We want a remote-controlled humanoid robot toy for children from six up, 35 cm tall, 100,000 a year. It goes to toy chains that list it for one season and send back whatever breaks in the first weeks, so it has to survive rough hands. It should drive forward and back on hard floors at 0.1 m/s or more and turn on the spot. It should look as if it strides, with at least 35 mm between the feet, and mustn't fall over when it starts or stops, even with both arms held out in front. The child poses head and arms by hand and they stay put: shoulders to 120° forward, elbows to 70°, head 40° each way. The hands carry nothing.

It obeys our separate infrared remote (940 nm, 38 kHz), notices a hand in front of its chest, hears a clap, has a chest button, talks, plays music, and its face lights up. I want 45 minutes of play per charge and an overnight recharge from the USB micro-B lead we pack with it. With the arms down it must fit a tray 230 mm wide and 140 mm deep, and weigh under 1 kg. Expect a child to push 20 N on the end of any limb or the head, twist with 1 N m and pull with 90 N. It has to pass EN 71 and IEC 62115, and the battery may only come out with a tool.

We're an ordinary toy factory: moulding, painting, printing, gluing and assembly lines. Around us are toolmakers and suppliers for die casting, stamping, turning, wire and spring work, rubber, foam, blow moulding, textiles, circuit boards and standard hardware.

---

**What the child does to it**

1. **Load cases.** The hard cases come from hands, not from driving. A 20 N push on the head while the feet are held puts 20 × 350 = 7 N m on the feet. The same push on a hand, 130 mm below the shoulder, gives 2.6 N m there. I size stops, keys and shafts for these, the 1 N m twist and the 90 N pull, at 0.6 of yield.

**Making a stride without walking**

2. **Wheels in the feet.** True steps mean holding the weight over one foot. The feet are 64 mm apart, so at 1 kg each ankle needs 9.81 × 0.032 = 0.31 N m, plus driven joints to shift the body. Wheels do with about an eighth of that torque. One motor per foot gives driving and, run against each other, turning on the spot. A single motor for both feet couldn't steer.

3. **Legs that swing, soles that stay flat.** Run faster in turn, the motors push one foot ahead of the other. Each leg swings 12° about a 6 mm shaft, so the feet part by 2 × 102 × sin 12° = 42 mm. With a rigid ankle the front roller, 66 mm ahead of the axle, would lift by 66 × sin 12° = 14 mm or more. Two levelling links, 11 mm before and behind each leg's axis, keep the sole flat and the trunk upright.
   - A 20 N push on the head loads each link with 20 × (350 − 28) / 22 / 2 = 146 N, since the ankles are free pivots. The acetal H section buckles at π² × 2,300 × 114 / 102² = 249 N.
   - That 146 N acts 15.3 mm outside the pelvis and bends the 5 mm link shaft to 182 MPa, so its wire has to be drawn hard, to yield at 305 MPa or more. A 4 mm shaft would see 356 MPa, too much for soft cold-heading steel. Held by one foot only, the robot puts twice the load on that foot's links: 293 N buckles them, and the shaft sees 365 MPa. That stays open: steel links and 6 mm link shafts (211 MPa, so wire that yields at 352 MPa or more) aren't in the model yet.
   - A sideways 20 N at the floor bends the hip shaft with 2,600 N mm, or 123 MPa.

4. **A rocker couples the legs.** Its balls sit in the thighs 13 mm above the hips, so one leg goes back as the other goes forward. A coil spring brings them side by side again. It asks 0.8 N at each foot to start and about 1.25 N at full stride. The driven wheels of one foot carry 7.85 / 2 × 41/66 = 2.4 N, so the tyres need a grip of 0.52 for the full stride. With both arms forward they carry 7.85 / 2 × 30/66 = 1.8 N and need 0.70; if they slip, the spring must be weaker. 20 N on a foot gives 20 × 102 / 13 = 157 N at a ball, and about 29 MPa in the acetal arm.

**A drive that fits a 44 mm foot**

5. **Motor lengthwise.** A size 130 motor is 28 mm long over its bearing bosses, and the wheels' inner faces are 24.8 mm apart, so it can't lie across between them. Ahead of them, shaft and terminals make it 37 mm long in about 38 mm between the foot's walls, which leaves no room for a gear case. It lies along the foot and drives a crown gear, then two spur stages, each of these three 32 to 10, and a last stage of 22 to 8: 90 to 1. A worm would be shorter, but it locks, and a child who pushes the robot along would load its teeth.
   - Speed: 13,000 / 90 = 144 rpm, or 0.18 m/s unloaded on 24 mm wheels. If each foot stood half the time in a stride, 0.09 m/s would be left, too slow. So the controller pulses the waiting foot's motor and lets it roll on at half speed, for (0.18 + 0.09) / 2 = 0.135 m/s unloaded; each step then takes twice as long.
   - Torque: 0.0007 × 90 × 0.65 = 0.041 N m, or 3.4 N of thrust per foot. That covers the stride's 1.25 N.
   - The driver limits each motor to 0.67 A, which doubles the torque. The last stage then carries 10.6 N on teeth 3.2 mm wide. Module 0.7 keeps that near 17 MPa.

6. **The gear case is the chassis.** It holds motor, gears, axle, roller, ankle pin and link pins, so weight runs from the links to the floor without passing through the foot's shell. The shell hangs on the case's pins and the sole is a cover.

7. **Staying upright.** The axle is 25 mm behind the ankle and the roller 41 mm ahead. Arms held forward (about 190 g, centred some 45 mm out) move the balance 11 mm, well inside the roller. Backward, the heel touches after 1.3 / 19, about 4°, before the weight passes the axle. Stopped dead from 0.18 m/s, the weight can rise by 0.18² / (2 × 9.81) = 1.7 mm. To tip over the rollers, 30 mm ahead of it with the arms out, it would have to lie 30² / (2 × 1.7) = 265 mm up, in the head.

**Joints that stay where they are put**

8. **Shoulders click, the rest rub.** An outstretched arm weighs about 0.04 N m at the shoulder. A rubber pad on the 12 mm journal would have to press with about 13 N on 10 mm² for years, and rubber relaxes. So a toothed acetal disc with 24 steps is pressed on by a 12.6 N spring and holds 0.17 N m. Neck, elbows and wrists carry less and get seven small rubber pads. Lugs and slots end every travel, so lamp wires can't twist off.

**Power and senses in the trunk**

9. **Cell in the back, behind a screw.** A 1 Ah lithium pouch cell lies in its own bay with 1.4 mm left to swell. The door has a captive M2.5 screw, and its steel nut sits under two heat-staked lugs so that the screw can't push it inside. Two ribs 3 mm high shield the power switch in a fall.

10. **Three boards.** The main board sits in the back with switch, USB socket and motor driver. A chest board holds the button's switch, the receiver and two emitters, with a black baffle that keeps the emitters from dazzling the receiver. A lamp board shines through a blue visor and a translucent helmet.

11. **Wires.** Two wires run down each leg. They pass 6 mm below the hip's axis, where they move little, and some 20 mm ahead of the ankle, where they need slack. Two pass through the neck, none enter the arms. The lamp's plug on the main board is of a smaller series, so it can't go into a motor's socket.

**Making it**

- **Shells, trim, helmet, hands:** injection-moulded ABS; the hollow ones come in halves with walls of about 2.2 mm. At 100,000 a year, moulds suit these hollow shapes, and ABS takes paint and solvent glue. Most flanks lean 2° or more, bosses 0.6°. Blue and silver areas are separate painted pieces, so the white shells need no masking.
- **Gears, gear cases, wheels, levelling links, rocker, shoulder pegs and discs:** moulded acetal, which runs on steel with only grease.
- **Visor:** moulded polycarbonate. **Tyres:** moulded TPE, stretched over a bead on the rim.
- **Shafts and axles:** cut from C10C wire, the axles' collars headed, and nickel-plated. **Springs:** coiled music wire. **Pads and cushion:** die-cut.
- **Bought:** motors, cell, speaker, switches, connectors, standard pins and clips, and 53 tapping screws of one size.

**Putting it together**

1. Build each gear case with motor, gears and links, press on the wheels and screw on the sole.
2. Close the shin round the links and the foot round the case.
3. Lay rocker and spring in the pelvis back and push the three shafts through. Hang the inner thighs and the boots, clip the shafts and close the thighs.
4. Build arms and head as units.
5. With the robot on its back, set in the torso back, plug in the motors, then lay in head and arms. Plug in lamp and chest board, test, and close torso and pelvis.
6. Fit the cell and its door last.

For service the cell comes out with one screw. The pelvis front and then the torso front come off once their screws are taken out from behind, which opens the main and chest boards.

**Check against the brief**

- Height 350 mm: met.
- Tray 230 × 140 mm: met, 203 mm over the forearms and 116 mm along the feet.
- Under 1 kg: estimated at 800 g, to be weighed.
- 0.1 m/s: 0.18 m/s unloaded with both feet at full speed, and 0.135 m/s in a stride, as the waiting foot rolls on; loaded speed to be tested. In a stride, load may take a quarter; if it takes more, the gearing must be faster.
- Turning on the spot: provided for by the two separate drives. The legs part first, and rollers and tyres must scrub sideways, so it is to be tested. If it sticks, ball casters must replace the rollers.
- 35 mm between the feet: 42 mm by geometry. Reaching it depends on floor grip, to be tested.
- Upright with arms out: met standing; starts and stops to be tested.
- Poses: met, with 150° at the shoulder, 80° at the elbow and 45° at the neck. Holding by the rubber pads is to be tested, and needs thicker ones if they give way.
- Remote, hand, clap, button, sound and light: provided for; ranges to be tested.
- 45 minutes: 1 Ah / 0.9 A = 1.1 h, or 0.96 h with 0.5 / 3.7 = 0.14 A more for the speaker, met by calculation.
- Overnight charge: 1 Ah / 0.27 A = 3.7 h plus the taper, met. The robot is off meanwhile.
- 20 N, 1 N m and 90 N: the push on the head is missed with one foot held, until links and link shafts are stronger. All three are to be tested on the whole robot, glued trim included, starting with the link shafts under a push on the head.
- EN 71 and IEC 62115: to be tested. Battery by tool only: met.
- First weeks in rough hands: not shown. Drops onto a hard floor and the wear of gears and motors have to be tried before release.

**What I accept:** there is no slip clutch, only the current limit and a tyre that slips on its rim when a wheel is stopped dead. Moves are timed without encoders, so they drift as the cell empties. The sole clears the floor by 1.3 mm and the bearings have no seals, so rugs and hair are its enemies. A child's long hair can be wound in too, so the controller cuts any motor that stays at its limit. The driver doesn't report the current, but the 0.3 ohm resistor that sets each motor's limit shows it: 0.35 × 0.3 = 0.1 V running and 0.67 × 0.3 = 0.2 V at the limit. The driver chops the current there, so the controller takes the highest of many readings, and cuts the motor when that stays above 0.14 V for 0.3 s. A trial with a tress of hair has to show whether the wheels also need closer guards, which the model doesn't have. A few small notches shut steel on steel at about 1° and need fitting by hand in the mould.

The rolling foot and the motor cut-out are still to be tested on a robot. I won't release it until both work, the links and link shafts are stronger, and the drop and wear trials are passed.

design.py (build123d, millimetres) builds the pieces and their assembly, and ends with product, the parts list, where each made piece names the folder of its shop programs. Its other words: bodies: what moves as one, the first standing still; joins: how the copies of a body hold; joints: a tree, each at 0 in the pose drawn; stops: copies that meet at the end of a range; loops: pins that close a linkage; couples: gears, screws, belts and cables; followers: pushed along until they touch; rolls: how it runs on the floor; springs: their two ends; cables: drawn only; order: each copy with the way it comes from, and how far; show: about six seconds of the product at work; along: threaded on before the wire is fixed; yearly: how many are made in a year; spec: the ratings, loads, sizes and flows of such a product; drives: what moves each axis; tools: tool points with their payload. Part 1 of 4:

FILE: design.py
"""Infrared humanoid toy robot, 350 mm: moulded half shells, a geared motor in each foot, head and arms set by hand.

Half shells lie on their parting plane (XY) and rise along Z. Those of legs, gear cases and elbows part left and right
(X to the rear, Y up, Z sideways); those of head, trunk and arms part front and back (X to the robot's left, Y up, Z outward).
"""
import math
from bisect import bisect
from functools import cache
from itertools import accumulate

from build123d import *


def both(points):
    """Corners on the +x side, followed by their mirror images."""
    return [*points, *((-p[0], *p[1:]) for p in reversed(points) if p[0])]


def rect(x0, x1, y0, y1, radius=0):
    return [(x0, y0, radius), (x1, y0, radius), (x1, y1, radius), (x0, y1, radius)]


# ---- Axes
LEG_X = 32  # each leg's seam from the middle
ANKLE_Z, HIP_Z = 28, 130
STRIDE = 12  # degrees each way at hip and ankle
LINK_Y, LINK_RISE = 11, 3  # two levelling links inside each leg, one before and one behind its axis: their pins from hip and ankle
LINKS = (-LINK_Y, LINK_Y)
ARM_X, SHOULDER_Z, ELBOW_Z = 71.5, 222, 176
WRIST, WRIST_OUT = 57, 4  # from the elbow: down the forearm, and outward
SHOULDER_RANGE, ELBOW_RANGE, WRIST_RANGE, NECK_RANGE = (-30, 150), 80, 90, 45
SHOULDER_POSE, ELBOW_POSE, WRIST_POSE = {"left": 0, "right": -15}, {"left": 45, "right": 37}, {"left": 0, "right": -12}
# Stops, keys and shafts are sized for 20 N at the end of a limb, a twist of 1 N m and a pull of 90 N, at 0.6 of yield.

# ---- Mouldings
WALL = 2.2
DRAFT, FINE_DRAFT, LEAN = 1, 0.6, 2  # degrees on ends, on bosses and ribs, and on the flanks of shells
SHUT_DRAFT = 5  # of the faces on which a mould's halves shut, and of the ends of the deep openings beside them
NOTCH_DRAFT = 3  # of the flanks of deep notches and of what lies in them: the steel shuts along these too
COVE = 0.5  # radius of the inside corner between two walls, as a share of the wall
TALL = 50  # higher than any shell
PLAY, CLOSE_PLAY, LEAD_IN = 0.2, 0.1, 0.3  # of running fits; the close one in the legs' linkage
TRIM_GAP = 0.1  # under a trim plate
PEG_HOLE_D, PEG_D, PEG_L, BEAD_D = 3, 2.9, 4.5, 4  # pegs of the trim plates
PAD_W, PAD_H, PAD_T, PAD_SQUEEZE = 5, 3, 2, 0.45  # rubber pads that brake neck, elbows and wrists

# ---- Bosses for 2.3 mm tapping screws. A screw is (x, y, level of its post's tip).
SCREW_D, SCREW_L = 2.3, 8
PILOT_D, CLEAR_D, POST_D, WELL_D, TUBE_D = 1.9, 2.6, 5, 5.2, 7.8
WELL_FLOOR, SPIGOT, PILOT_L = 2, 1, 14

# ---- Thigh. Rows: height, front, back, half width (the thigh's own are listed apart), rake
KNEE_RAKE = 0.19
THIGH_FORM = [(-1, 0), (-0.98, 0.45, 0.08), (-0.55, 0.97, 0.1), (0.05, 1.03, 0.9), (0.62, 0.97, 0.1), (1, 0.5, 0.1), (1, 0)]
THIGH_ROWS = [(80.6, -22.5, 18, KNEE_RAKE), (91, -24, 20, 0.08), (105, -25, 21, 0), (120, -24, 21, 0), (132, -21.5, 20.5, 0), (140, -16.5, 17, 0), (144, -8, 9, 0), (145, -4, 5, 0)]
THIGH_OUTER = [16.8, 17.2, 17, 16.2, 14.8, 12.5, 8.5, 6.5]  # half widths at those rows
THIGH_INNER = [16, 15.8, 15, 14.7, 14.7, 14.7, 14.4, 14]
KNEE_CAP_FORM = [(-1, 0), (-1, 0.68, 0.08), (-0.15, 1, 0.08), (1, 0.9), (1, 0)]
KNEE_CAP_ROWS = [(81.8, -26.5, -12, 10.5, KNEE_RAKE), (82, -30.5, -12, 12.2, 0.08), (94, -30.5, -12, 11.2), (100.5, -29.5, -12, 9.2), (103, -23, -12, 8.5)]
KNEE_LIP = rect(-26, -23.8, 73.4, 78)
KNEE_LIP_H, KNEE_CAP_ROOM = 8, [(-28, 81.4), (-25.5, 79.2), (-17, 80), (-17, 87), (-28, 87)]
KNEE, KNEE_DISC_D, KNEE_DISC_H = (2, 92), 18, {"outer": 18.8, "inner": 17.8}
KNEE_DISH_D, KNEE_DISH_DEPTH = 11.5, 0.8
KNEE_NECK, KNEE_NECK_H = rect(-17.5, 13, 70, 120), 8.5  # the shin's spigot inside the thigh, located on both of its bosses
THIGH_SCREWS = [(*KNEE, 3), (0, 111, 3)]
HIP_SHAFT_D, HIP_SHAFT_L, LINK_SHAFT_D, LINK_SHAFT_L, SHAFT_POINT = 6, 84, 5, 76, 0.4
CLIP_D, CLIP_T, CLIP_GAP, CLIP_GROOVE_D, CLIP_GROOVE_W = 9, 0.7, 3.3, 4, 0.75  # DIN 6799
HUB_D, HUB_CORE, SLOT_RIM = 9.6, 12.5, 1.4
ROCKER_Z, ROCKER_ARM, ROCKER_BALL, ROCKER_T = 143, 20.5, 7, 4
ROCKER_PIVOT_D, ROCKER_HUB_D, ROCKER_CORE_D, SHELF_AT, SHELF_T, SHELF_X = 8, 11, 4.6, 3.6, 1.8, 7.6  # it turns between two shelves of the pelvis
ROCKER_PLAN = [(2, 7.2), (8, 5.8), (14.5, 3.8), (17.3, 2.6), (ROCKER_ARM - 1, 2.4)]  # half widths along an arm
TAIL_T, TAIL_RIM, CENTRING_Y = 2.4, 2.5, 16  # the rocker's tail, with the window of the spring that brings the legs side by side
CENTRING_D, CENTRING_WIRE, CENTRING_COILS, CENTRING_FREE, CENTRING_L = 6.5, 0.8, 5, 15.5, 12  # 15 N in the middle: 0.8 N at each foot
LEG_WIRE_Z = 123.6
THIGH_PLATE = [(-8, 131, 3), (10, 131, 3), (14, 124, 3), (14, 109, 3), (9, 104, 2), (-7, 104, 2), (-13, 111, 3), (-13, 124, 3)]
THIGH_PLATE_T, THIGH_PEGS = 1.3, [(-7, 120), (8, 120)]

# ---- Shin
SHIN_FORM = [(-1, 0), (-0.985, 0.45, 0.06), (-0.62, 0.95, 0.1), (0.25, 1.04, (0.9, 0.6)), (0.75, 0.9, 0.4), (1, 0.5, (0.6, 0.3)), (1, 0)]
SHIN_ROWS = [(17, -26, 20, 17), (32, -26, 20, 17), (44, -26, 19.5, 17.2), (54, -26, 22.5, 18), (64, -26, 25.5, 19, 0.05), (73, -25, 24, 18.2, 0.12), (80.3, -22.5, 19.5, 16.6, KNEE_RAKE)]
SHIN_BAND_FORM = [(-1, 0), (-0.98, 0.42, 0.05), (-0.2, 1, 0.05), (0.3, 1), (1, 0.6), (1, 0)]
SHIN_BAND_ROWS = [(58.5, -27.8, -4, 18.8, 0.08), (62.5, -28.8, -3, 20, 0.05), (70, -29.8, -3, 19.3, 0.14), (78.6, -23.5, -4, 15.6, KNEE_RAKE)]
SHIN_RIB_FORM, SHIN_RIB_ROWS = [(-1, 0), (-1, 1, (0.03, 0.1)), (1, 1), (1, 0)], [(33.5, -19.9, -13, 16.3), (44, -19.9, -13, 16.5), (60, -19.9, -13, 17.8)]
SHIN_END = [(-35, 12), (30, 12), (30, 31), (13, 31), (4, 22.5, 4), (-4, 22.5, 4), (-14, 32.5), (-35, 32.5)]  # what is cut away to leave the ankle's cheek
SHIN_SCREWS = [(0, 70, 4), (0, 46, 4)]
ANKLE_PIN_D, ANKLE_PIN_L, ANKLE_BOSS_D, ANKLE_BOSS_H = 3, 40, 6.4, 14.6  # ISO 2338
LINK_W, LINK_T, LINK_FLANGE, LINK_WEB = 6, 7, 1.6, 2
LINK_EYE_D, LINK_BORE, LINK_PIN_L, LINK_GUIDE_Z = 9, 5.15, 14, 114
LINK_ROOM = LINK_T / 2 + PLAY  # from a leg's seam to the lugs, guides and clips beside its links

# ---- Foot. Rows: height, toe, heel, half width, rake, the toe's share of the width, place of the ball
SOLE_Z, SOLE_T = 1.3, 2.5  # the heel meets the floor before the robot can tip backward
FOOT_ROWS = [(SOLE_Z, -72, 44, 22, 0, 0.73, -0.2), (5.8, -72, 44, 22, 0, 0.73, -0.2), (10, -66.5, 43.6, 21.2, 0, 0.58, -0.24), (25, -40.7, 43, 20.9, 0, 0.72, -0.48), (35, -23.5, 37, 19.9, 0, 0.83, -0.72)]
FOOT_PANEL, FOOT_PANEL_DEPTH = [(-59, 6.8, 0.8), (-59, 9.2, 0.8), (-25, 18), (-14, 16), (33, 16, 2), (33, 6.8, 2)], 0.7  # sunk into each flank
FOOT_MOUTH_H = 17.6
FOOT_MOUTH_FORM = [(-1, 0), (-1, 0.48), (-0.68, 1), (0.8, 1), (1, 0.65), (1, 0)]
FOOT_MOUTH_ROWS = [(27, -28, 23, FOOT_MOUTH_H), (42, -30, 24.5, FOOT_MOUTH_H + 0.1)]  # room for the shin's swing
ANKLE_DISC_D, ANKLE_DISC_H, ANKLE_DISH_D = 19, 22.8, 13
FOOT_SCREWS = [(-34.5, 19.6, 6), (33.3, 27.6, 7)]
SOLE_ENDS, SOLE_RAKED = (-50.7, 36.7), 23  # its ends, this far from the seam; toward the seam it grows longer
SOLE_RAKE = SOLE_RAKED * math.tan(math.radians(SHUT_DRAFT))
SOLE_TONGUE, SOLE_TONGUE_W, SOLE_LEDGE = 2, 26, 1.05
DECK, DECK_SLOPE = (-66.5, 10), 30.2  # foot of the instep, and its angle
TOE_PLATE_BASE, TOE_PLATE_RIDGE = [(10.4, 3.5), (15.4, 50)], [(6.2, 7.5, 4.2), (7.6, 42, 9.6)]  # across, up the instep, height
TOE_PLATE_NOTCH = [(8.6, 42), (18, 52.5), (18, 60)]
TOE_PLATE_T, TOE_PEGS = 1.6, [(0, 14), (0, 27)]
ROLLER_Y, ROLLER_D, ROLLER_W, ROLLER_PIN_L, ROLLER_BOSS_D = -41, 14, 10, 30, 4.4

# ---- Wheel drive: 130 motor, a crown stage and two spur stages of 32 to 10, and a coarser last stage of 22 to 8, 90 to 1 in all
MODULE, PINION_TEETH, WHEEL_TEETH, SHIFT, PRESSURE_ANGLE, BACKLASH = 0.5, 10, 32, 0.3, 20, 0.1
LAST_MODULE, LAST_PINION_TEETH, OUTPUT_TEETH = 0.7, 8, 22
STAGE, LAST_STAGE = WHEEL_TEETH / PINION_TEETH, OUTPUT_TEETH / LAST_PINION_TEETH
CENTRES = MODULE * (PINION_TEETH + WHEEL_TEETH) / 2 - 0.05  # the play of the bores opens it under load
WHEEL_D, TYRE_T, WHEEL_IN, WHEEL_OUT, WHEEL_HUB = 24, 2, 12.4, 18, 0.3
TYRE_W, TYRE_STRETCH, RIM_BEAD_W, RIM_BEAD_H = 4.8, 0.3, 1.6, 0.6  # a bead round the middle of the rim lies in a groove of the tyre
TYRE_ROOM, WHEEL_ROOM, WHEEL_ROOM_BEVEL = 0.9, 0.6, 1.2  # in the heel's corners: round the stretched tyre, and beside the wheel
AXLE, MOTOR_Z = (25, WHEEL_D / 2), 14.5
GEAR_A = (AXLE[0] - math.sqrt(CENTRES**2 - (MOTOR_Z - AXLE[1]) ** 2), MOTOR_Z)  # pin of the crown wheel and the third gear
PIN_D, GEAR_PIN_L, GEAR_PIN_FROM, KNURL_GRIP = 2, 22, -11.2, 0.06
AXLE_L, AXLE_POINT, AXLE_BORE = 34, 0.3, 2.15  # the bore passes the wheels' knurls, which are rolled to 2.08
AXLE_COLLAR_AT, AXLE_COLLAR_D, AXLE_COLLAR_T, GEAR_SEAT_D, GEAR_SEAT_L = -6.2, 3.6, 0.8, 2.6, 3  # the output gear passes over the wheel's knurl onto a thicker one, up to a collar
GEAR_BORE, GEAR_HUB_D, THRUST_GAP, GEAR_GATE_R = 2.1, 4, 0.05, 4.5  # gates lie on the wheels' faces, outside every face that bears
# Along each gear from the motor's axis: both faces of its wheel, end of its pinion
SECOND_GEAR, THIRD_GEAR, OUTPUT_GEAR, SECOND_HUB_H = (-0.2, -2.7, -6.1), (-3.8, -6, -9.6), (-6.4, -9.6), 0.4
CROWN_TIP, CROWN_ROOT, CROWN_BACK, CROWN_IN, CROWN_OUT = 2.2, 3.3, 4.8, 7.7, 8.8
MOTOR_D, MOTOR_FLATS, MOTOR_L, MOTOR_CAP, MOTOR_TABS, MOTOR_SHAFT_L, MOTOR_BOSS_D, MOTOR_BOSS_H = 20.1, 15.1, 25, 5, 3, 9, 6.1, 1.6  # size 130
MOTOR_TAB_AT = 6.6
MOTOR_FACE = GEAR_A[0] - 13
MOTOR_PINION_AT, MOTOR_PINION_L = 2.6, 5
MOTOR_RPM, MOTOR_RATED, MOTOR_PEAK, GEAR_EFFICIENCY = 13000, 0.0007, 0.0014, 0.65  # the peak at the 0.67 A to which the driver limits it: 17 MPa in the last teeth
CASE_IN, CASE_OUT, CASE_WALL = 10.15, 11.95, 1.4
GEAR_ROOM = [(MOTOR_FACE + 1.5, 5.3, 1), (12, 5.3, 5), (19, 3.4, 5), (33.7, 3.4, 8), (33.7, 21, 8), (18, 23.7, 5), (MOTOR_FACE + 1.5, 23.7, 1)]
MOTOR_ROOM = rect(MOTOR_FACE - MOTOR_L - 0.1, MOTOR_FACE + 0.1, MOTOR_Z - MOTOR_FLATS / 2 - 0.1, MOTOR_Z + MOTOR_FLATS / 2 + 0.1)
CASE_SCREWS, CASE_EAR_D, CASE_POST_L = [(-19.2, 26.6), (25.3, 27.3)], 6.4, 7.5
TOWER_SCREW, TOWER_W, LUG_ROOT = (0, 35), 7.6, 25.2  # between the links the halves meet round the ankle's pin
NOSE_TOP = 15.5  # of the arms that carry the roller
CASE_FOOT, CASE_FOOT_OUT = (-10, 10.5), 14.8  # where the case is screwed to the sole
POWER_WIRE, SIGNAL_WIRE, WIRE_GRIP_Z = 1.1, 0.8, 20  # over the insulation, and where the case grips the motor's wires

# ---- Pelvis. Rows: height, half width, depth in front, depth behind
TRUNK_FORM = [(-1, 0), (-1, 0.36, 0.1), (-0.7, 1, (0.9, 0.5)), (0.7, 1, (0.5, 0.9)), (1, 0.36, 0.1), (1, 0)]
PELVIS_ROWS = [(120, 33, 14, 13), (123, 34, 21, 19), (131, 35, 26.5, 24.5), (146, 34.7, 28.6, 28), (156, 33.3, 27.9, 27.7), (167, 32.7, 27.4, 27.4)]
CROTCH_X, BELT_BOTTOM, BELT_TOP = 16.7, 146, 162.5
BELT_DIP = [(21.5, BELT_TOP), (13, 155.3, 16)]
PELVIS_SCREWS = [(22, 154.5, 10), (-22, 154.5, 10), (0, 124.2, -5.5)]
TONGUE_BOTTOM, TONGUE_TOP, TONGUE_L = 125, 138, 16  # the back half's flanks reach across the seam and carry all three shafts
BADGE = both([(5.2, 124, 0.8), (6.4, 134.7), (11.9, 139.3, 1), (11.9, 144.8, 1), (8.4, 148.7, 1)])
BADGE_T, BADGE_RIM, BADGE_FIELD = 1.5, 2, 1
BADGE_PEGS = [(0, ROCKER_Z), (0, 132)]

# ---- Torso. Rows as for the pelvis
TORSO_ROWS = [(144, 30.3, 25, 25), (163, 30.5, 25.2, 25.2), (173, 32.5, 29, 26), (184, 37.3, 34, 27), (194, 44, 38, 28.5), (203, 50.6, 40, 29.5), (216, 52.5, 40.5, 30), (230, 53, 39.5, 30), (241, 52.6, 36, 29), (248, 46.5, 31.5, 27.5), (253, 37.5, 27.5, 26), (256, 29, 24.8, 24.8)]
WAIST_END, TORSO_TOP, TORSO_SIDE = 148.9, 256, 53
TORSO_SCREWS = [(side * x, y, tip) for x, y, tip in ((38, 242, 10), (37, 203, 14), (10, 156, 11)) for side in (1, -1)]
BREAST = both([(16, 184), (19.5, 186.5), (35, 201), (47.5, 212.5), (48, 232)])
PECTORAL = both([(20, 215.5), (30, 213), (50, 221.5, 2), (48, 243, 4), (35.5, 250.2, 6), (17.5, 251.2), (9, 245, 14)])
PECTORAL_FACET = both([(21, 217), (28.5, 215), (39.5, 237, 1), (35, 247, 2), (18.5, 249), (9.5, 243, 12)])
SIDE_RIB = [(21.5, 186), (34, 198.7), (39.5, 192), (32, 176), (28.5, 179.5)]
FLANK, FLANK_H = rect(-56, 56, 178, 199.5), {"front": 15, "back": 10}  # a plate on each flank, which runs on across the seam
BREAST_RISE, PECTORAL_RISE, FACET_RISE, SIDE_RIB_RISE, FLANK_RISE = 1, 1.9, 2.4, 1, 1
BUTTON_Z, SEAT_D, SEAT_H = 217.5, 48.6, 42.5
RING_D, RING_CREST_D, RING_H, RING_SCREW_X, RING_BOSS_L = 45, 30.5, 5.5, 18.3, 5
BUTTON_D, BUTTON_H, BUTTON_FLANGE_D, BUTTON_TRAVEL, BUTTON_STEM_D = 26, 7.5, 28.6, 0.25, 4
BUTTON_SPARE = 0.45  # room before and beyond the switch's travel
SENSOR_Z, SENSOR_PITCH, SENSOR_D = 188.7, 9.6, 7.2
SENSOR_PAD, SENSOR_PAD_H = both([(16.8, 182.2, 2), (14, 200)]), 39.5
MIC_Z, MIC_HOLE_X, MIC_HOLE_D = 246.8, 1.9, 1.6
MIC_D, MIC_H, MIC_AT = 6, 2.7, 22
BELLY = both([(12.6, 155.8, 16), (21.2, BELT_TOP + 0.5), (29.6, BELT_TOP + 0.5), (29, 173, 12), (25, 180.5, 10), (20, 185), (18.2, 181.2, 1.5)])
BELLY_BAND = both([(11, 172, 24), (21.8, 163), (33, 160), (33, 190)])  # the upper of its two lobes
BELLY_T, BELLY_STEP, BELLY_PEGS = 1.3, 0.8, [(12, 171), (-12, 171)]
COLLAR_D, COLLAR_TOP_D, COLLAR_H, COLLAR_WALL = 50, 42, 6.2, 1.7

# ---- The back
PACK, PACK_H, PACK_CORNER = both([(29, 165.3, 4), (29, 203, 3), (33, 209, 4), (33, 245.5, 4), (26.5, 252, 4)]), 40, 4.5
CELL_L, CELL_W, CELL_T, CELL_X = 42, 30, 8, -3.7  # 803040 pouch
BAY, BAY_FLOOR, BAY_UNDER = rect(-25, 25, 170, 201.4, 1.5), 27.8, 26.1  # leaves the cell 1.4 to swell under the door's tongue
FENCE_X, FENCE_T, FORK_GAP = CELL_X + CELL_L / 2 + PLAY, 1.2, 1.6  # the cell's end stop; beside it the cell's connector lies between two forks, and is lifted out to part it
BAY_SOCKET_X, BAY_SOCKET_Z, CRIMP_L = (FENCE_X + FENCE_T + BAY[1][0]) / 2, 187.5, 3
CUSHION = (30, 20, 3.5)  # foam between door and cell, squeezed by a quarter
DOOR_T, DOOR_LEDGE, DOOR_SCREW_Z, DOOR_TONGUE_W, DOOR_TONGUE_T, DOOR_BOSS_D, DOOR_BOSS_H = 1.6, 1, 205.6, 10, 1.15, 5.6, 0.8
DOOR_SCREW_D, DOOR_SCREW_L, DOOR_HEAD_D, DOOR_WAIST_D, DOOR_THREAD_L = 2.5, 8, 4.7, 1.8, 3.4  # a washer on its waist keeps it in the door, as IEC 62115 asks
RETAINER_D, RETAINER_BORE, RETAINER_T = 5.5, 1.9, 0.5
NUT_AF, NUT_T, NUT_AT = 5, 2, PACK_H - 4.9  # ISO 4032
NUT_BOSS_D, NUT_BOSS_END = 8, NUT_AT - NUT_T - 0.8
STAKE_W, STAKE_H, STAKE_SPAN, STAKE_GAP, STAKE_CAP = 3, 1.1, 7.2, 3.4, 0.4  # two lugs on that boss: as moulded, and as staked over the nut
SPEAKER_Z, SPEAKER_D, SPEAKER_H, SPEAKER_RIM = 228.2, 36, 5.5, 2.4
GRILLE_SLOT, GRILLE_PITCH, GRILLE_LENGTHS = 2, 4, (14, 23, 27, 28, 27, 23, 14)
SWITCH_AT, USB_AT, CHARGE_LAMP_AT = (22, 214.5), (-22, 214.5), (-24, 233)
GUARD_SIZE, GUARD_PITCH = (10, 2, 3), 11  # ribs beside the switch's lever, with a fingertip's room between them
CHARGE_LAMP_D, CHARGE_LAMP_L = 3, 5.3

# ---- Boards: outline, screws, and level of the face on the posts
BOARD_T = 1.6
MAIN_BOARD, MAIN_SCREWS, MAIN_RESTS, MAIN_LEVEL = rect(-27.5, 27.5, 209, 247, 4), [(23.5, 225), (-23.5, 225)], [(20, 243.5), (-20, 243.5)], 30.6
CHEST_BOARD, CHEST_SCREWS, CHEST_LEVEL = rect(-15.5, 15.5, 183.5, 225, 2), [(11.5, 201), (-11.5, 201)], 26.5
BAFFLE_D, BAFFLE_BORE, DIODE_D, DIODE_L, DIODE_STAND = 8, 6.1, 5, 8.6, 3.4
RECEIVER_SIZE, RECEIVER_LENS, RECEIVER_TIP = (5, 6.95, 2.8), 2, 11.5  # TSOP382 Minicast: it looks sideways, so its leads are bent square
RECEIVER_ROW, LEAD_PITCH = 7, 2.54  # from its lens up to its holes
TACT_H = 9.5

# ---- Head. Rows: height, half width, depth in front, depth behind
HELMET_BOTTOM = 262.5
HELMET_ROWS = [(HELMET_BOTTOM, 20.8, 19.5, 19), (268, 22.8, 25.5, 22), (280, 25.4, 29, 27), (292, 26.4, 30, 30), (306, 26.5, 29.5, 32), (320, 26, 27.5, 31.5), (332, 24.8, 24.5, 28), (340, 22.6, 20.5, 23), (345.5, 17.5, 15, 16.5), (349, 10, 8.5, 9.5), (350, 5.5, 5, 5)]
HELMET_FORMS = {"front": [(-1, 0), (-1, 0.3, 0.4), (-0.79, 0.8, 0.1), (0, 1.2, 0.9), (0.79, 0.8, 0.1), (1, 0.3, 0.4), (1, 0)],
                "back": [(-1, 0), (-1, 0.25), (-0.95, 1, (1, 0.5)), (0.95, 1, (0.5, 1)), (1, 0.25), (1, 0)]}
FACE_PLATE, FACE_PLATE_RISE = both([(19.5, 288), (23.6, 285.5), (24, 313), (20, 309.2)]), 0.8
VISOR = both([(19.2, 310, 1), (21.6, 312.6, 1), (21.3, 325), (19.8, 323.6)])
VISOR_FLANGE, VISOR_PEGS, VISOR_FOOT = rect(-17, 17, 303, 330.5, 3), [(9, 306.3), (-9, 327)], 15.6
TEMPLE_FORM = [(-1, 0), (-1, 0.84, 0.1), (-0.8, 1), (0.8, 1), (1, 0.84, 0.1), (1, 0)]
TEMPLE_X = 27.8
TEMPLE_ROWS = [(281, -26.2, 26.2, 8), (288, -TEMPLE_X, TEMPLE_X, 14.5), (320, -TEMPLE_X, TEMPLE_X, 14.5), (326.5, -27.3, 27.3, 10)]
EAR_Z, EAR_SIZE, EAR_H, EAR_PEG = 304, (22, 31), 3.4, 6
HELMET_SCREWS = [(0, 337, 9), (0, 279, 16)]
NECK_D, NECK_BORE, NECK_FLANGE_D, NECK_FLANGE_T, NECK_KEY = 16, 9.5, 23, 2, 16
NECK_LUG_R, NECK_LUG_W, NECK_WALL = 14.5, 6, TORSO_TOP - WALL / 2 - 0.15
NECK_STOP_X = NECK_LUG_R * math.sin(math.radians(NECK_RANGE)) + NECK_LUG_W / 2 * math.cos(math.radians(NECK_RANGE)) + 0.1
CARRIER_W, CARRIER_TOP = 15, 326.5
LAMP_BOARD, LAMP_SCREWS, LAMP_LEVEL = rect(-16, 16, 307.5, 326.5, 2), [(0, 311.2), (0, 322.8)], 7.6

# ---- Upper arm, from the shoulder's axis and the elbow's middle plane. Rows: height, inner side, outer side, depth
ARM_IN = -18
UPPER_ARM_FORM = [(-1, 0), (-1, 0.6, (0.1, 0.4)), (-0.8, 1, (0.6, 0.5)), (0.92, 1, (0.5, 0.95)), (1, 0.12, (0.05, 0.3)), (1, 0)]
UPPER_ARM_ROWS = [(-31.5, -13, 13.6, 13.5), (-26, -15, 16, 17.5), (-18, -17.7, 19, 20.8), (-8, ARM_IN, 21.5, 22.5), (6, ARM_IN, 22.8, 22), (16, ARM_IN, 20.5, 18.5), (22, -17.6, 15, 13), (25, -16.5, 5, 7)]
UPPER_ARM_SCREWS = [(0, -23, 9.5), (3, 4, 9)]
ARMOUR_T, ARMOUR_PEGS = 1.8, [(-4, 12), (12, -4)]
ARMOUR_OFF = [(-26, 34), (-12, 34), (-11.6, -3, 1), (1, -9, 20), (11.5, -18, 14), (11.5, -31), (22, -31), (22, -40), (-26, -40)]  # where the arm stays bare
FIN, FIN_H = [(-4, 22), (1.8, 37.2, 2), (12, 32, 25), (23.5, 21.5, 22), (27, 9, 20), (27, 4.5, 2), (23.5, 0), (19, 1), (8, 12)], 8.5
FIN_BEVEL = 2.5
FIN_ROOM = [(-1, 20), (3, 34, 0.8), (11, 30, 20), (21, 21, 8), (19, 14), (8, 14)]

# ---- Shoulder
PEG_FLANGE, PEG_NECK, JOURNAL_D, KEY_AF, KEY_L, STUD_D = 19, 15, 12, 10, 5, 4.8
SHOULDER_PAD_X, DETENT_RIDGE, DETENT_LIFT = 49.5, 0.7, 1.4  # the disc's sleeve meets the washer after this lift
DETENT_D, DETENT_T, DETENT_STEPS, DETENT_LUG_R, DETENT_LUG_W = 21, 3.8, 24, 13.5, 5
DETENT_X, DETENT_HUB_D, DETENT_HUB_L, SLEEVE_D = SHOULDER_PAD_X - 0.15, 14.8, 7, 6.9
SPRING_D, SPRING_WIRE, SPRING_COILS, SPRING_FREE, SPRING_L = 9, 0.9, 4, 13.5, 9.5  # 12.6 N: 0.17 N m against the arm's 0.04
STUD_END_X = DETENT_X - DETENT_HUB_L - SPRING_L
WASHER_D, WASHER_BORE, WASHER_T = 9, 3.2, 0.8  # ISO 7093

# ---- Elbow
ELBOW_D, ELBOW_H, ELBOW_TOP, ELBOW_BEVEL = 20, 11.5, 29.5, 2.2
ELBOW_STEP, ELBOW_STEP_RISE = (3.5, 14), 0.6  # the column stands proud of the knuckle
CHEEK_D, CHEEK_H, CHEEK_AT = 17, 7, ELBOW_H + 0.1
CHEEK_POST, CHEEK_PAD_AT = 1.3, 5.8  # the elbow's screw is driven home; a rubber pad in each cheek gives the friction
CHEEK_FLOOR = CHEEK_POST - 2 * CHEEK_AT
PIVOT_D, STOP_R, STOP_W, STOP_HALF_ARC = 8.3, 6.7, 2.4, 20
SHANK_T, SHANK_NECK, SHANK_W, SHANK_L = 2.5, 12, 16, 28

# ---- Forearm, from the elbow's axis. Rows as for the upper arm
FOREARM_TOP = -10.4
FOREARM_FORM = [(-1, 0), (-1, 0.5, 0.2), (-0.58, 0.96, 0.2), (0, 1.04, 0.8), (0.58, 0.96, 0.2), (1, 0.5, 0.2), (1, 0)]
FOREARM_ROWS = [(-52, -17.6, 27.4, 21), (-42, -17.9, 25.7, 20.6), (-30, -18.8, 23.4, 19.4), (-17, -19.2, 20.6, 17.4), (FOREARM_TOP, -17.5, 18.4, 15.2)]
CUFF_ROWS = [(-70, -17, 26.5, 21), (-58, -19.2, 29.6, 22.8), (-48.5, -19.8, 30, 23.4), (-45, -18.8, 28, 22.2)]
CUFF_END = [(-32, -57.3), (12, -57.8), (26, -65.5), (42, -66), (42, -85), (-32, -85)]
CUFF_BEVEL_FROM, CUFF_BEVEL = 18.5, 38
SCOOP, SCOOP_FROM, SCOOP_DEPTH = [(-24, -19), (-17, -19), (-12.5, -25, 2), (-11.5, -38, 2), (-16, -44), (-24, -44)], 6, 0.8
FOREARM_SCREWS, FOREARM_RIB, WRIST_WALL = [(0, -18.3, 6), (WRIST_OUT, -41, 9)], -25.2, 2.5
FOREARM_STEP, FOREARM_STEP_RISE = [(-9, -47), (16, -47), (15, -40), (-5, -40)], 0.6
FOREARM_PLATE_AT, FOREARM_PLATE_SIZE, FOREARM_PLATE_H, FOREARM_PLATE_PEG = -32.5, (16, 22), 2.8, 3.6

# ---- Hands, from the wrist; +x is the robot's left
WRIST_D, WRIST_FLANGE_D, WRIST_LUG_R, WRIST_LUG_W = 24, 28, 17, 5
CUFF_RING_D, HAND_H, FINGER_STEP = 27, 13, 0.7
FIST = [(-9, -6), (13.5, -6), (15, -11, 3), (15, -22.5, 3), (8, -28, 3), (-6.5, -27.5, 3), (-14.5, -18, 3), (-12.5, -11.5, 3)]
FIST_CENTRE, FIST_JOINTS = (0, -18), (180, 240, 305, 15)
THUMB_ROOT, THUMB_ANGLE = (9.5, -3.5), -38
THUMB_FORM = [(-1, 0), (-1, 0.7), (-0.95, 1, (1, 0.5)), (0.95, 1, (0.5, 1)), (1, 0.7), (1, 0)]
THUMB_ROWS = [(-21, -3.2, 3.2, 15), (-19, -4.7, 4.7, 16.8), (-13, -5.2, 5.2, 17.6), (-6, -5.7, 5.7, 16.6), (-1.5, -4.2, 4.2, 13.8)]
GRIP = [(-14, -3), (12.5, -3), (11.6, -10, 6), (12.6, -16.5, 8), (9.5, -24.5, 5), (1, -27.5, 3), (-8.5, -23.5, 5), (-13.5, -13.5, 6)]
GRIP_HOLE = [(-4.2, -9.6, 1.5), (3, -8.8, 1.5), (4.4, -16, 6), (3.2, -23.4, 1.5), (-3, -22, 2), (-5, -15.5, 6)]
GRIP_PLATES = [([(-14.6, -3.8), (-12.6, -2), (13, -2), (12.4, -6.4), (1, -6.6), (-14.3, -12.5)], 13.8), ([(-15, -3.8), (-12.6, -1.5), (7, -1.5), (4, -3.5), (-14.8, -8.2)], 14.6)]
GRIP_JOINTS = [((-14, -15), (-3, -15.5)), ((3, -16.5), (14, -16)), ((-9, -23.8), (-2, -20)), ((1, -21), (1, -29))]

# Sockets for JST plugs: board, place from the board's middle, kind, side of the board. Pin 1 of each lies at -x, and every lead runs pin 1 to pin 1.
# The lamp's 4 V leave the main board by the smaller ZH series, so that its lead fits no motor's or speaker's socket, and theirs not the lamp's.
SOCKET_PITCH, SOCKET_W, SOCKET_H, PLUG_H, PLUG_GRIP = 2, 4.5, 6, 8, 0.04
SERIES = {"PH": (SOCKET_PITCH, 1.9, SOCKET_W, SOCKET_H, PLUG_H), "ZH": (1.5, 1.5, 3.5, 4.5, 5.6)}  # pitch, length beyond the ways, width, height, height with the plug
SOCKET_KINDS = {"Socket": (2, "PH"), "Cell socket": (3, "PH"), "Wide socket": (7, "PH"), "Lamp socket": (2, "ZH")}
SOCKETS = {"speaker": ("main", (-11.6, -15), "Socket", 1), "right motor": ("main", (-3.9, -15), "Socket", 1), "left motor": ("main", (3.9, -15), "Socket", 1), "cell": ("main", (12.6, -15), "Cell socket", 1),
           "lamp": ("main", (10, 15), "Lamp socket", 1), "microphone": ("chest", (-10.5, 15), "Socket", -1), "lamp board": ("lamp", (11.5, 0), "Socket", -1),
           "chest": ("main", (-4, 15), "Wide socket", 1), "chest board": ("chest", (0, 4), "Wide socket", -1)}
SWITCH_SIZE, SWITCH_LEVER, SWITCH_TRAVEL = (8.5, 3.7, 3.5), (2, 1.5, 8), 2  # SS-12D00
USB_SIZE = (7.5, 2.6, 6.7)  # USB micro-B, upright


# ---------------------------------------------------------------- shapes that many pieces share


def tan(degrees):
    return math.tan(math.radians(degrees))


def polar(radius, degrees, about=(0, 0)):
    return about[0] + radius * math.cos(math.radians(degrees)), about[1] + radius * math.sin(math.radians(degrees))


def hexagon(across_flats):
    return [polar(across_flats / math.sqrt(3), 60 * k) for k in range(6)]


def outline(points, grow=0):
    """A face through corners (x, y) or (x, y, radius), with all sides moved outward by grow."""
    if sum(a[0] * b[1] - b[0] * a[1] for a, b in zip(points, [*points[1:], points[0]])) < 0:
        points = points[::-1]
    corners, edges = [], []
    for before, here, after in zip([points[-1], *points], points, [*points[1:], points[0]]):
        a, b = (Vector(here[:2]) - Vector(before[:2])).normalized(), (Vector(after[:2]) - Vector(here[:2])).normalized()
        turn = math.atan2(a.cross(b).Z, a.dot(b))
        out = Vector(a.Y + b.Y, -a.X - b.X).normalized()
        tip = Vector(here[:2]) + out * (grow / math.cos(turn / 2))
        radius = max(here[2] + grow * math.copysign(1, turn), 0.6) if here[2:] and here[2] else 0
        reach = radius * abs(math.tan(turn / 2))
        corners.append((tip - a * reach, tip - out * math.copysign(radius / math.cos(turn / 2) - radius, turn), tip + b * reach, radius))
    for (start, middle, end, radius), following in zip(corners, [*corners[1:], corners[0]]):
        if radius:
            edges.append(Edge.make_three_point_arc(start, middle, end))
        edges.append(Edge.make_line(end, following[0]))
    return Face(Wire(edges))


def block(points, z0, z1, draft=FINE_DRAFT, grow=0):
    """An outline, true to size at z0, raised to z1. It narrows on the way, or widens if draft is negative."""
    high = abs(z1 - z0)
    face = outline(points, grow + max(-high * tan(draft), 0))
    solid = Solid.extrude_taper(face, (0, 0, high), abs(draft)) if draft else Solid.extrude(face, (0, 0, high))
    base = z1 if draft < 0 else z0
    return (solid.mirror(Plane.XY) if base > min(z0, z1) else solid).translate((0, 0, base))


def opening(x0, x1, y0, y1, z0, z1):
    """A deep opening, x0 to x1 long at z1. Its ends spread toward z0, and its sides have a rib's draft."""
    end, side = (z1 - z0) * tan(SHUT_DRAFT), (z1 - z0) * tan(FINE_DRAFT)
    rims = (rect(x0 - end, x1 + end, y0, y1), z0), (rect(x0, x1, y0 + side, y1 - side), z1)
    return Solid.make_loft([Wire.make_polygon([(x, y, z) for x, y, _ in corners]) for corners, z in rims], ruled=True)


def coved(room, edges, wall=WALL):
    """A room with these edges rounded, so that the walls round it meet without a notch."""
    return room.fillet(COVE * wall, edges)


def pocket(points, z0, z1, draft=FINE_DRAFT, grow=0, wall=WALL):
    """A block as a room that is open at z0: all its other corners are rounded."""
    room = block(points, z0, z1, draft, grow)
    return coved(room, [edge for edge in room.edges() if abs(edge.center().Z - z0) > 0.01], wall)


def pin(at, d, z0, z1, draft=0):
    """A round pin of diameter d at z0, up or down to z1; draft as for a block."""
    plane = Plane((at[0], at[1], z0), x_dir=(1, 0, 0), z_dir=(0, 0, math.copysign(1, z1 - z0)))
    high = abs(z1 - z0)
    return Solid.make_cone(d / 2, d / 2 - high * tan(draft), high, plane) if draft else Solid.make_cylinder(d / 2, high, plane)


def bore(at, d, z0, z1):
    """A hole from z0 to z1, with a lead-in at z0."""
    return [pin(at, d, z0, z1), pin(at, d + 2 * LEAD_IN, z0, z0 + math.copysign(LEAD_IN + 0.1, z1 - z0), 45)]


def rod(d, start, end):
    """A cylinder between two points; one that lies in the parting has its seam underneath."""
    way = Vector(end) - Vector(start)
    return Solid.make_cylinder(d / 2, way.length, Plane(start, x_dir=(0, 0, -1), z_dir=way))


def rib(x0, x1, y0, y1, z=0):
    """A rib from level z out to the shell's wall."""
    return block(rect(x0, x1, y0, y1), z, TALL, -FINE_DRAFT)


def arc_slot(centre, radius, start, end, width, z0, z1, draft=0):
    with BuildPart() as slot:
        with BuildSketch(Plane.XY.offset(z0)):
            SlotArc(Edge.make_three_point_arc(*(polar(radius, a, centre) for a in (start, (start + end) / 2, end))), width)
        extrude(amount=z1 - z0, taper=draft)
    return slot.part.solid()


def section(form, row, tilt, lean, skirt):
    """One cross-section of a half shell. form: corners (across -1 to 1, height 0 to 1, share of its sides that is rounded)."""
    y, x0, x1, high, rake = row[:5]
    spots = []
    for across, up, *_ in form:
        x = (x0 + x1) / 2 + across * ((x1 - x0) / 2 - up * high * tan(lean))
        spots.append(Vector(x, y + rake * x + tilt * up * high, up * high))
    below = [a + (a - b) * (skirt / b.Z) for a, b in ((spots[0], spots[1]), (spots[-1], spots[-2]))]
    edges, last = [], below[0]
    for before, here, after, corner in zip(spots, spots[1:], spots[2:], form[1:]):
        share = corner[2] if corner[2:] else 0
        back, on = share if isinstance(share, tuple) else (share, share)
        start, end = here + (before - here) * back, here + (after - here) * on
        if (start - last).length > 1e-6:
            edges.append(Edge.make_line(last, start))
        if share:
            edges.append(Edge.make_bezier(start, here, end))
        last = end
    return Wire([*edges, Edge.make_line(last, below[1]), Edge.make_line(below[1], below[0])])


def along(rows):
    """Distance travelled from the first row to each."""
    return [0, *accumulate(math.hypot(b[0] - a[0], max(abs(q - p) for p, q in zip(a[1:4], b[1:4]))) for a, b in zip(rows, rows[1:]))]


def faired(rows, count):
    """Rows at even steps, on curves that pass through the given ones without overshooting them."""
    run = along(rows)
    rates = [[(q - p) / (t - s) for p, q in zip(a, b)] for a, b, s, t in zip(rows, rows[1:], run, run[1:])]
    slopes = [rates[0], *([2 * p * q / (p + q) if p * q > 0 else 0 for p, q in zip(a, b)] for a, b in zip(rates, rates[1:])), rates[-1]]
    out = []
    for i in range(count):
        s = run[-1] * i / (count - 1)
        k = min(bisect(run, s), len(rows) - 1) - 1
        h = run[k + 1] - run[k]
        t = (s - run[k]) / h
        out.append([(1 + 2 * t) * (1 - t) ** 2 * a + t * (1 - t) ** 2 * h * p + t * t * (3 - 2 * t) * b + t * t * (t - 1) * h * q
                    for a, b, p, q in zip(rows[k], rows[k + 1], slopes[k], slopes[k + 1])])
    return out


def sunk(rows, inset, ruled):
    """The rows of the surface that lies inset under the given one, both ends included."""
    out = []
    for k, row in enumerate(rows):
        a, b = rows[max(k - 1, 0)], rows[min(k + 1, len(rows) - 1)]
        slopes = [way * (b[i] - a[i]) / (b[0] - a[0]) for i, way in ((1, -1), (2, 1), (3, 1))]
        mean = 0 if ruled else sum(slopes) / 3
        shift = inset * mean / math.hypot(1, mean)
        moves = [s * shift - inset * math.hypot(1, s) for s in slopes]
        out.append([row[0] + shift, row[1] - moves[0], row[2] + moves[1], row[3] + moves[2], *row[4:]])

    def at(y):
        k = min(max(bisect([r[0] for r in out], y), 1), len(out) - 1)
        t = min(max((y - out[k - 1][0]) / (out[k][0] - out[k - 1][0]), 0), 1)
        return [y, *(p + t * (q - p) for p, q in zip(out[k - 1][1:], out[k][1:]))]

    low, high = rows[0][0] + inset, rows[-1][0] - inset
    return [at(low), *(r for r in (out[1:-1] if ruled else out) if low + 0.4 < r[0] < high - 0.4), at(high)]


def shell(form, rows, inset=0, ruled=False, lean=LEAN, count=14):
    """Half a body, lofted along Y through rows (y, x0, x1, height, rake of the section, sizes for the form). It reaches a little below the parting."""
    rows = [[*row, 0] if len(row) < 5 else list(row) for row in rows]
    if inset:
        rows = sunk(rows if ruled else faired(rows, 2 * count), inset, ruled)
    if not ruled:
        rows = faired(rows, count)
    tilts = [tan(DRAFT) * (1 - 2 * k / (len(rows) - 1)) for k in range(len(rows))]
    return Solid.make_loft([section(form(*row[5:]) if callable(form) else form, row, tilt, lean, 1.5 + inset / 4) for row, tilt in zip(rows, tilts)], ruled)


def coved_end(room, way):
    """A shell's room, rounded against the flat wall at its top (way 1) or bottom (-1)."""
    end = room.faces().filter_by(lambda face: face.normal_at().Y * way > 0.9).sort_by(Axis.Y)[-1 if way > 0 else 0]
    return coved(room, end.edges().sort_by(Axis.Z)[1:])


def level(body, at):
    """Height of a body's upper face over a point of the parting."""
    return max(point.Z for point, _ in body.find_intersection_points(Axis((at[0], at[1], 0), (0, 0, 1))))


def hollowed(skin, room, fittings=()):
    """What lies above the parting of a skin, less its room, in which the fittings are left standing."""
    with BuildPart() as hollow:
        add(room)
        for fitting in fittings:
            add(fitting, mode=Mode.SUBTRACT)
    with BuildPart() as half:
        add(skin)
        split(bisect_by=Plane.XY)
        add(hollow.part, mode=Mode.SUBTRACT)
    return half.part


def posts(screws, z1=TALL):
    return [pin(screw, POST_D, screw[2], z1, -FINE_DRAFT) for screw in screws]


def pilots(screws, room):
    """Pilot holes, cored down to the wall."""
    return [pin(s, PILOT_D, s[2], min(round(level(room, s), 1) - 0.2, s[2] + PILOT_L), FINE_DRAFT) for s in screws]


def tubes(screws, z1=TALL):
    """Sleeves that reach across the parting to the posts of the other half."""
    return [pin(screw, TUBE_D, -screw[2] - SPIGOT, z1, -FINE_DRAFT) for screw in screws]


def wells(screws):
    """In each sleeve: a socket for the post, a floor with the screw's hole, and the well for head and driver."""
    return [cut for s in screws for cut in (pin(s, WELL_D, WELL_FLOOR - s[2], TALL, -FINE_DRAFT), pin(s, CLEAR_D, -s[2] - 0.5, WELL_FLOOR - s[2] + 0.5), pin(s, POST_D + PLAY, -s[2], -s[2] - 2 * SPIGOT, -10))]


def screwed_half(skin, room, screws, heads, fittings=(), ports=()):
    """A half shell with its screw bosses: the wells if it takes the heads, else the posts."""
    with BuildPart() as half:
        add(hollowed(skin, room, [tubes(screws) if heads else posts(screws), *fittings]))
        for boss in tubes([s for s in screws if s[2] > -SPIGOT], 0) if heads else posts([s for s in screws if s[2] < 0], 0):
            add(boss)
        add(wells(screws) if heads else pilots(screws, room), mode=Mode.SUBTRACT)
        for port in ports:
            add(port, mode=Mode.SUBTRACT)
    return half.part


def peg_holes(points, skin):
    return [pin(at, PEG_HOLE_D, round(level(skin, at)) - PEG_L - 1, round(level(skin, at)) + 3) for at in points]


def pegs(points, skin):
    """Pegs that are solvent-glued into the holes of a skin, with a lead-in."""
    tips = [(at, round(level(skin, at)) - PEG_L) for at in points]
    return [pin(at, PEG_D, tip + 0.5, TALL).fuse(pin(at, PEG_D, tip + 0.5, tip, 30)) for at, tip in tips]


def seam_pegs(points, top):
    """Pegs of a cap that lies across a seam: the two shells close on them, and a bead catches behind the wall."""
    neck, root, catch = PEG_D / 2, (BEAD_D + PLAY) / 2, -WALL - 0.15
    with BuildPart() as peg:
        with BuildSketch(Plane.XZ):
            Polygon((0, -PEG_L), (neck - 0.2, -PEG_L), (BEAD_D / 2, catch - 0.9), (BEAD_D / 2, catch - 0.3), (neck, catch), (neck, 0), (root, 0), (root + top * tan(DRAFT), top), (0, top), align=None)
        revolve(axis=Axis.Z)
    return [Pos(*at) * peg.part for at in points]


def pad_seat(x, y, journal):
    """A notch in the crown of a bearing's wall, from which a pad bears on the journal."""
    return block(rect(x - PAD_W / 2, x + PAD_W / 2, y - PAD_T, y + PAD_T), journal / 2 + PAD_H - PAD_SQUEEZE, journal / 2 - 1, -FINE_DRAFT)


def make_friction_pad():
    with BuildPart() as pad:
        with BuildSketch():
            RectangleRounded(PAD_W, PAD_H, 0.5)
        extrude(amount=PAD_T)
    return pad.part


def panel(body, points, z0=4, draft=3, grow=0):
    """The part of a body within an outline."""
    with BuildPart() as part:
        add(body)
        add(block(points, z0, TALL, draft, grow), mode=Mode.INTERSECT)
    return part.part


# ---------------------------------------------------------------- legs


@cache
def thigh_skin(half, inset=0):
    widths = THIGH_OUTER if half == "outer" else THIGH_INNER
    return shell(THIGH_FORM, [(y, front, back, wide, rake) for (y, front, back, rake), wide in zip(THIGH_ROWS, widths)], inset)


def link_slots(grow, z0, z1, draft=0):
    """Their ends stop the leg on the links' shafts."""
    slot, reach = LINK_SHAFT_D + 3 * PLAY, math.hypot(LINK_Y, LINK_RISE)
    swing = STRIDE - math.degrees((slot - LINK_SHAFT_D) / 2 / reach)
    return [arc_slot((0, HIP_Z), reach, towards - swing, towards + swing, slot + 2 * grow, z0, z1, draft) for towards in (math.degrees(math.atan2(LINK_RISE, y)) for y in LINKS)]


def thigh_ports(half):
    """The opening for shin and links; outside the trim plate's holes, inside the ways of shafts, rocker and wires."""
    ports = [block([(x, min(y, KNEE[1] - 4.5)) for x, y, _ in KNEE_NECK], -1, KNEE_NECK_H + PLAY, NOTCH_DRAFT, PLAY), block(rect(0, LINK_Y + LINK_W / 2 + 1, 78, KNEE[1] - 4.5), -1, LINK_ROOM + 0.5, DRAFT)]
    if half == "outer":
        return ports + peg_holes(THIGH_PEGS, thigh_skin(half))
    ports += link_slots(0, 7, 18, -FINE_DRAFT)
    notch, ball = (ROCKER_BALL + CLOSE_PLAY) / 2, LEG_X - ROCKER_ARM
    return ports + [block(rect(-notch, notch, ROCKER_Z - ROCKER_T / 2 - 0.6, ROCKER_Z + 4), ball - notch - 0.3, 18, -FINE_DRAFT, -0.03),
                    block(rect(-3.5, 3.5, LEG_WIRE_Z - 4.2, LEG_WIRE_Z + 1, 0.8), 18, 11, DRAFT)]  # passes the motor's plug


def rocker_pad():
    """The block in which the rocker's notch lies."""
    half = ROCKER_BALL / 2 + 2
    return rib(-half, half, ROCKER_Z - ROCKER_T / 2 - 2, ROCKER_Z + 4, LEG_X - ROCKER_ARM - ROCKER_BALL / 2 - 2)


@cache
def thigh_half(half):
    outer, hip = half == "outer", (0, HIP_Z)
    with BuildPart() as skin:
        add(thigh_skin(half))
        add(shell(KNEE_CAP_FORM, KNEE_CAP_ROWS, ruled=True))
        add(block(KNEE_LIP, -1, KNEE_LIP_H, DRAFT))
        add(pin(KNEE, KNEE_DISC_D, 12, KNEE_DISC_H[half], 8))
        add(pin(KNEE, KNEE_DISH_D, KNEE_DISC_H[half] - KNEE_DISH_DEPTH, KNEE_DISC_H[half] + 1, -30), mode=Mode.SUBTRACT)
        if not outer:
            add(link_slots(SLOT_RIM, 7, THIGH_INNER[4] - 0.5, DRAFT))  # rims that screen the slots
    with BuildPart() as room:
        add(thigh_skin(half, WALL))
        add(shell(KNEE_CAP_FORM, KNEE_CAP_ROWS[1:], WALL, ruled=True))
        add(block(KNEE_CAP_ROOM, -1, 6, 2))
    hub_end = LINK_ROOM + CLIP_T + 2 * PLAY if outer else PLAY - LINK_ROOM
    shaft_end, bearing = HIP_SHAFT_L / 2 - LEG_X + 1, HIP_SHAFT_D + CLOSE_PLAY
    fittings = [pin(hip, HUB_D, hub_end, TALL, -FINE_DRAFT)] + [rocker_pad()] * (not outer)
    with BuildPart() as thigh:
        add(screwed_half(skin.part, room.part, THIGH_SCREWS, outer, fittings, thigh_ports(half)))
        if outer:
            add(pin(hip, bearing, shaft_end, HUB_CORE, FINE_DRAFT), mode=Mode.SUBTRACT)  # cored out beyond the shaft
        else:
            add(pin(hip, HUB_D, hub_end, 0, -FINE_DRAFT))
            add(pin(hip, bearing, shaft_end, TALL, -FINE_DRAFT), mode=Mode.SUBTRACT)
        add(pin(hip, bearing, shaft_end, hub_end, -FINE_DRAFT), mode=Mode.SUBTRACT)  # the shaft bears at the narrow end
        add(pin(hip, bearing + 3 * LEAD_IN, hub_end, hub_end + 2 * LEAD_IN, 45), mode=Mode.SUBTRACT)
    return thigh.part


def make_left_thigh_outer():
    return thigh_half("outer")


def make_left_thigh_inner():
    return mirror(thigh_half("inner"), Plane.XY)


def make_right_thigh_outer():
    return mirror(thigh_half("outer"), Plane.XY)


def make_right_thigh_inner():
    return thigh_half("inner")


def thigh_plate_edge():
    return block(THIGH_PLATE, 8, 24, 3)

@cache
def make_left_thigh_plate():
    with BuildPart() as under:
        add(thigh_skin("outer", -TRIM_GAP))
        add(pegs(THIGH_PEGS, thigh_skin("outer")), mode=Mode.SUBTRACT)
    with BuildPart() as plate:
        add(thigh_skin("outer", -TRIM_GAP - THIGH_PLATE_T))
        add(thigh_plate_edge(), mode=Mode.INTERSECT)
        add(under.part, mode=Mode.SUBTRACT)
    return plate.part


def make_right_thigh_plate():
    return mirror(make_left_thigh_plate(), Plane.XY)


def shin_ports(half):
    """Open ends for links and wires, a slot that guides the rear link, one under the knee cap, and the holes of the thigh's bosses and the ankle's pin."""
    (front, _, _), (back, _, _), (_, top, _) = KNEE_NECK[:3]
    boss = TUBE_D + 0.35 if half == "outer" else POST_D + 0.2
    return [block(SHIN_END, -1, 24), block(rect(front - 3, back + 3, top - WALL - 0.5, top + 4), -1, KNEE_NECK_H + 3),
            block(rect(LINK_Y - LINK_W / 2, LINK_Y + LINK_W / 2 + 1, 76, top), -1, LINK_ROOM + 0.1, DRAFT),
            block(rect(-34, KNEE_LIP[1][0] + 1.5, KNEE_LIP[0][1] - 0.6, 80), -1, KNEE_LIP_H + 0.7, DRAFT),
            *(pin(at, boss, KNEE_NECK_H - WALL - 1, KNEE_NECK_H + 1) for at in THIGH_SCREWS), pin((0, ANKLE_Z), ANKLE_PIN_D + PLAY, 13, 20)]


@cache
def shin_skin():
    with BuildPart() as skin:
        add(shell(SHIN_FORM, SHIN_ROWS))
        add(shell(SHIN_BAND_FORM, SHIN_BAND_ROWS, ruled=True))
        add(block(KNEE_NECK, -1, KNEE_NECK_H, NOTCH_DRAFT))
        add(shell(SHIN_RIB_FORM, SHIN_RIB_ROWS, ruled=True))
    return skin.part


@cache
def shin_room():
    neck = block(KNEE_NECK, -1 - WALL / 4, KNEE_NECK_H - WALL, NOTCH_DRAFT, -WALL)
    with BuildPart() as room:
        add(coved_end(shell(SHIN_FORM, SHIN_ROWS, WALL), 1))
        add(coved_end(shell(SHIN_BAND_FORM, SHIN_BAND_ROWS, WALL, ruled=True), -1))
        add(coved(neck, neck.edges().group_by(Axis.Z)[-1].filter_by(Axis.Y)))
    return room.part


def shin_half(half, heads):
    """In both shins the screws go in from the robot's right."""
    with BuildPart() as shin:
        guide = rib(KNEE_NECK[0][0], LINK_W / 2 - LINK_Y, LINK_GUIDE_Z, LINK_GUIDE_Z + 1.3, LINK_ROOM + 0.1)  # of the front link
        add(screwed_half(shin_skin(), shin_room(), SHIN_SCREWS, heads, [guide]))
        for port in shin_ports(half):
            add(port, mode=Mode.SUBTRACT)
    return shin.part


def make_left_shin_outer():
    return shin_half("outer", False)


def make_left_shin_inner():
    return mirror(shin_half("inner", True), Plane.XY)


def make_right_shin_outer():
    return mirror(shin_half("outer", True), Plane.XY)


def make_right_shin_inner():
    return shin_half("inner", False)


def make_levelling_link():
    length, groove, clear = HIP_Z - ANKLE_Z, LINK_W / 2 - LINK_FLANGE, LINK_EYE_D / 2 + 0.3
    with BuildPart() as link:
        extrude(outline(rect(-LINK_W / 2, LINK_W / 2, 0, length)), LINK_T / 2, taper=FINE_DRAFT)
        add(block(rect(-groove, groove, clear, length - clear, 1), LINK_WEB / 2, LINK_T, -FINE_DRAFT), mode=Mode.SUBTRACT)
        with Locations((0, 0), (0, length)):
            add(pin((0, 0), LINK_EYE_D, 0, LINK_T / 2, FINE_DRAFT))
            add(bore((0, 0), LINK_BORE, LINK_T / 2, 0), mode=Mode.SUBTRACT)
        mirror(about=Plane.XY)
    return link.part


def foot_form(toe, ball):
    return [(-1, 0), (-1, toe, (0.06, 0.02)), (ball, 1, 0.1), (0.88, 1, (0.03, 0.5)), (1, 0.72, (0.5, 0.2)), (1, 0)]


def deck():
    """The instep's plane in a foot half's coordinates: x across the foot, y up the slope."""
    return Plane((*DECK, 0), x_dir=(0, 0, 1), z_dir=(*polar(1, 90 + DECK_SLOPE), 0))


def foot_ports():
    """The mouth for the shin, the opening for the sole with a rebate for its tongues, and half holes for the toe plate."""
    (front, back), top, ledge = SOLE_ENDS, SOLE_Z + SOLE_T + 0.25, SOLE_Z + SOLE_LEDGE
    sole = opening(front, back, -2, top, -1, SOLE_RAKED)
    rebate = block(rect(front - SOLE_RAKE - SOLE_TONGUE, back + SOLE_RAKE + SOLE_TONGUE, ledge, top), -1, SOLE_TONGUE_W / 2 + 2 * PLAY)
    holes = [rod(PEG_HOLE_D, deck().from_local_coords((0, up, -PEG_L)), deck().from_local_coords((0, up, 2))) for _, up in TOE_PEGS]
    return [shell(FOOT_MOUTH_FORM, FOOT_MOUTH_ROWS, ruled=True), sole, rebate, *holes]


def wheel_room():
    """Sunk into the inside of the heel's corner, so that the tyre runs free."""
    with BuildPart() as room:
        add(pin(AXLE, WHEEL_D + 2 * (TYRE_STRETCH + TYRE_ROOM), WHEEL_IN, WHEEL_OUT + WHEEL_ROOM, DRAFT))
        chamfer(room.edges().group_by(Axis.Z)[-1], WHEEL_ROOM_BEVEL)
    return room.part


def foot_half(heads):
    ankle, roller = (0, ANKLE_Z), (ROLLER_Y, ROLLER_D / 2)
    with BuildPart() as skin:
        add(shell(foot_form, FOOT_ROWS, ruled=True))
        add(block(FOOT_PANEL, 10, 24, -3).cut(shell(foot_form, FOOT_ROWS, FOOT_PANEL_DEPTH, ruled=True)), mode=Mode.SUBTRACT)
        add(pin(ankle, ANKLE_DISC_D + 1, 10, ANKLE_DISC_H, 3))
        chamfer(skin.edges().group_by(Axis.Z)[-1], 0.8)
        add(pin(ankle, ANKLE_DISH_D, ANKLE_DISC_H - 1, TALL, -30), mode=Mode.SUBTRACT)
    room = shell(foot_form, FOOT_ROWS, WALL, ruled=True)
    roller_end = CASE_OUT + PLAY  # the shell hangs on the two pins of the gear case
    fittings = [pin(roller, ROLLER_BOSS_D, roller_end, TALL, -FINE_DRAFT), pin(ankle, TUBE_D - 0.2, FOOT_MOUTH_H - 0.2, TALL, -FINE_DRAFT)]
    with BuildPart() as foot:
        add(screwed_half(skin.part, room, FOOT_SCREWS, heads, fittings, foot_ports()))
        add(wheel_room(), mode=Mode.SUBTRACT)
        add(bore(ankle, ANKLE_PIN_D + 0.1, FOOT_MOUTH_H - 0.2, ANKLE_PIN_L / 2 + 0.2), mode=Mode.SUBTRACT)
        add(bore(roller, PIN_D + 0.1, roller_end, ROLLER_PIN_L / 2 + 0.3), mode=Mode.SUBTRACT)
    return foot.part


def make_foot_half_a():
    return foot_half(False)


def make_foot_half_b():
    return mirror(foot_half(True), Plane.XY)
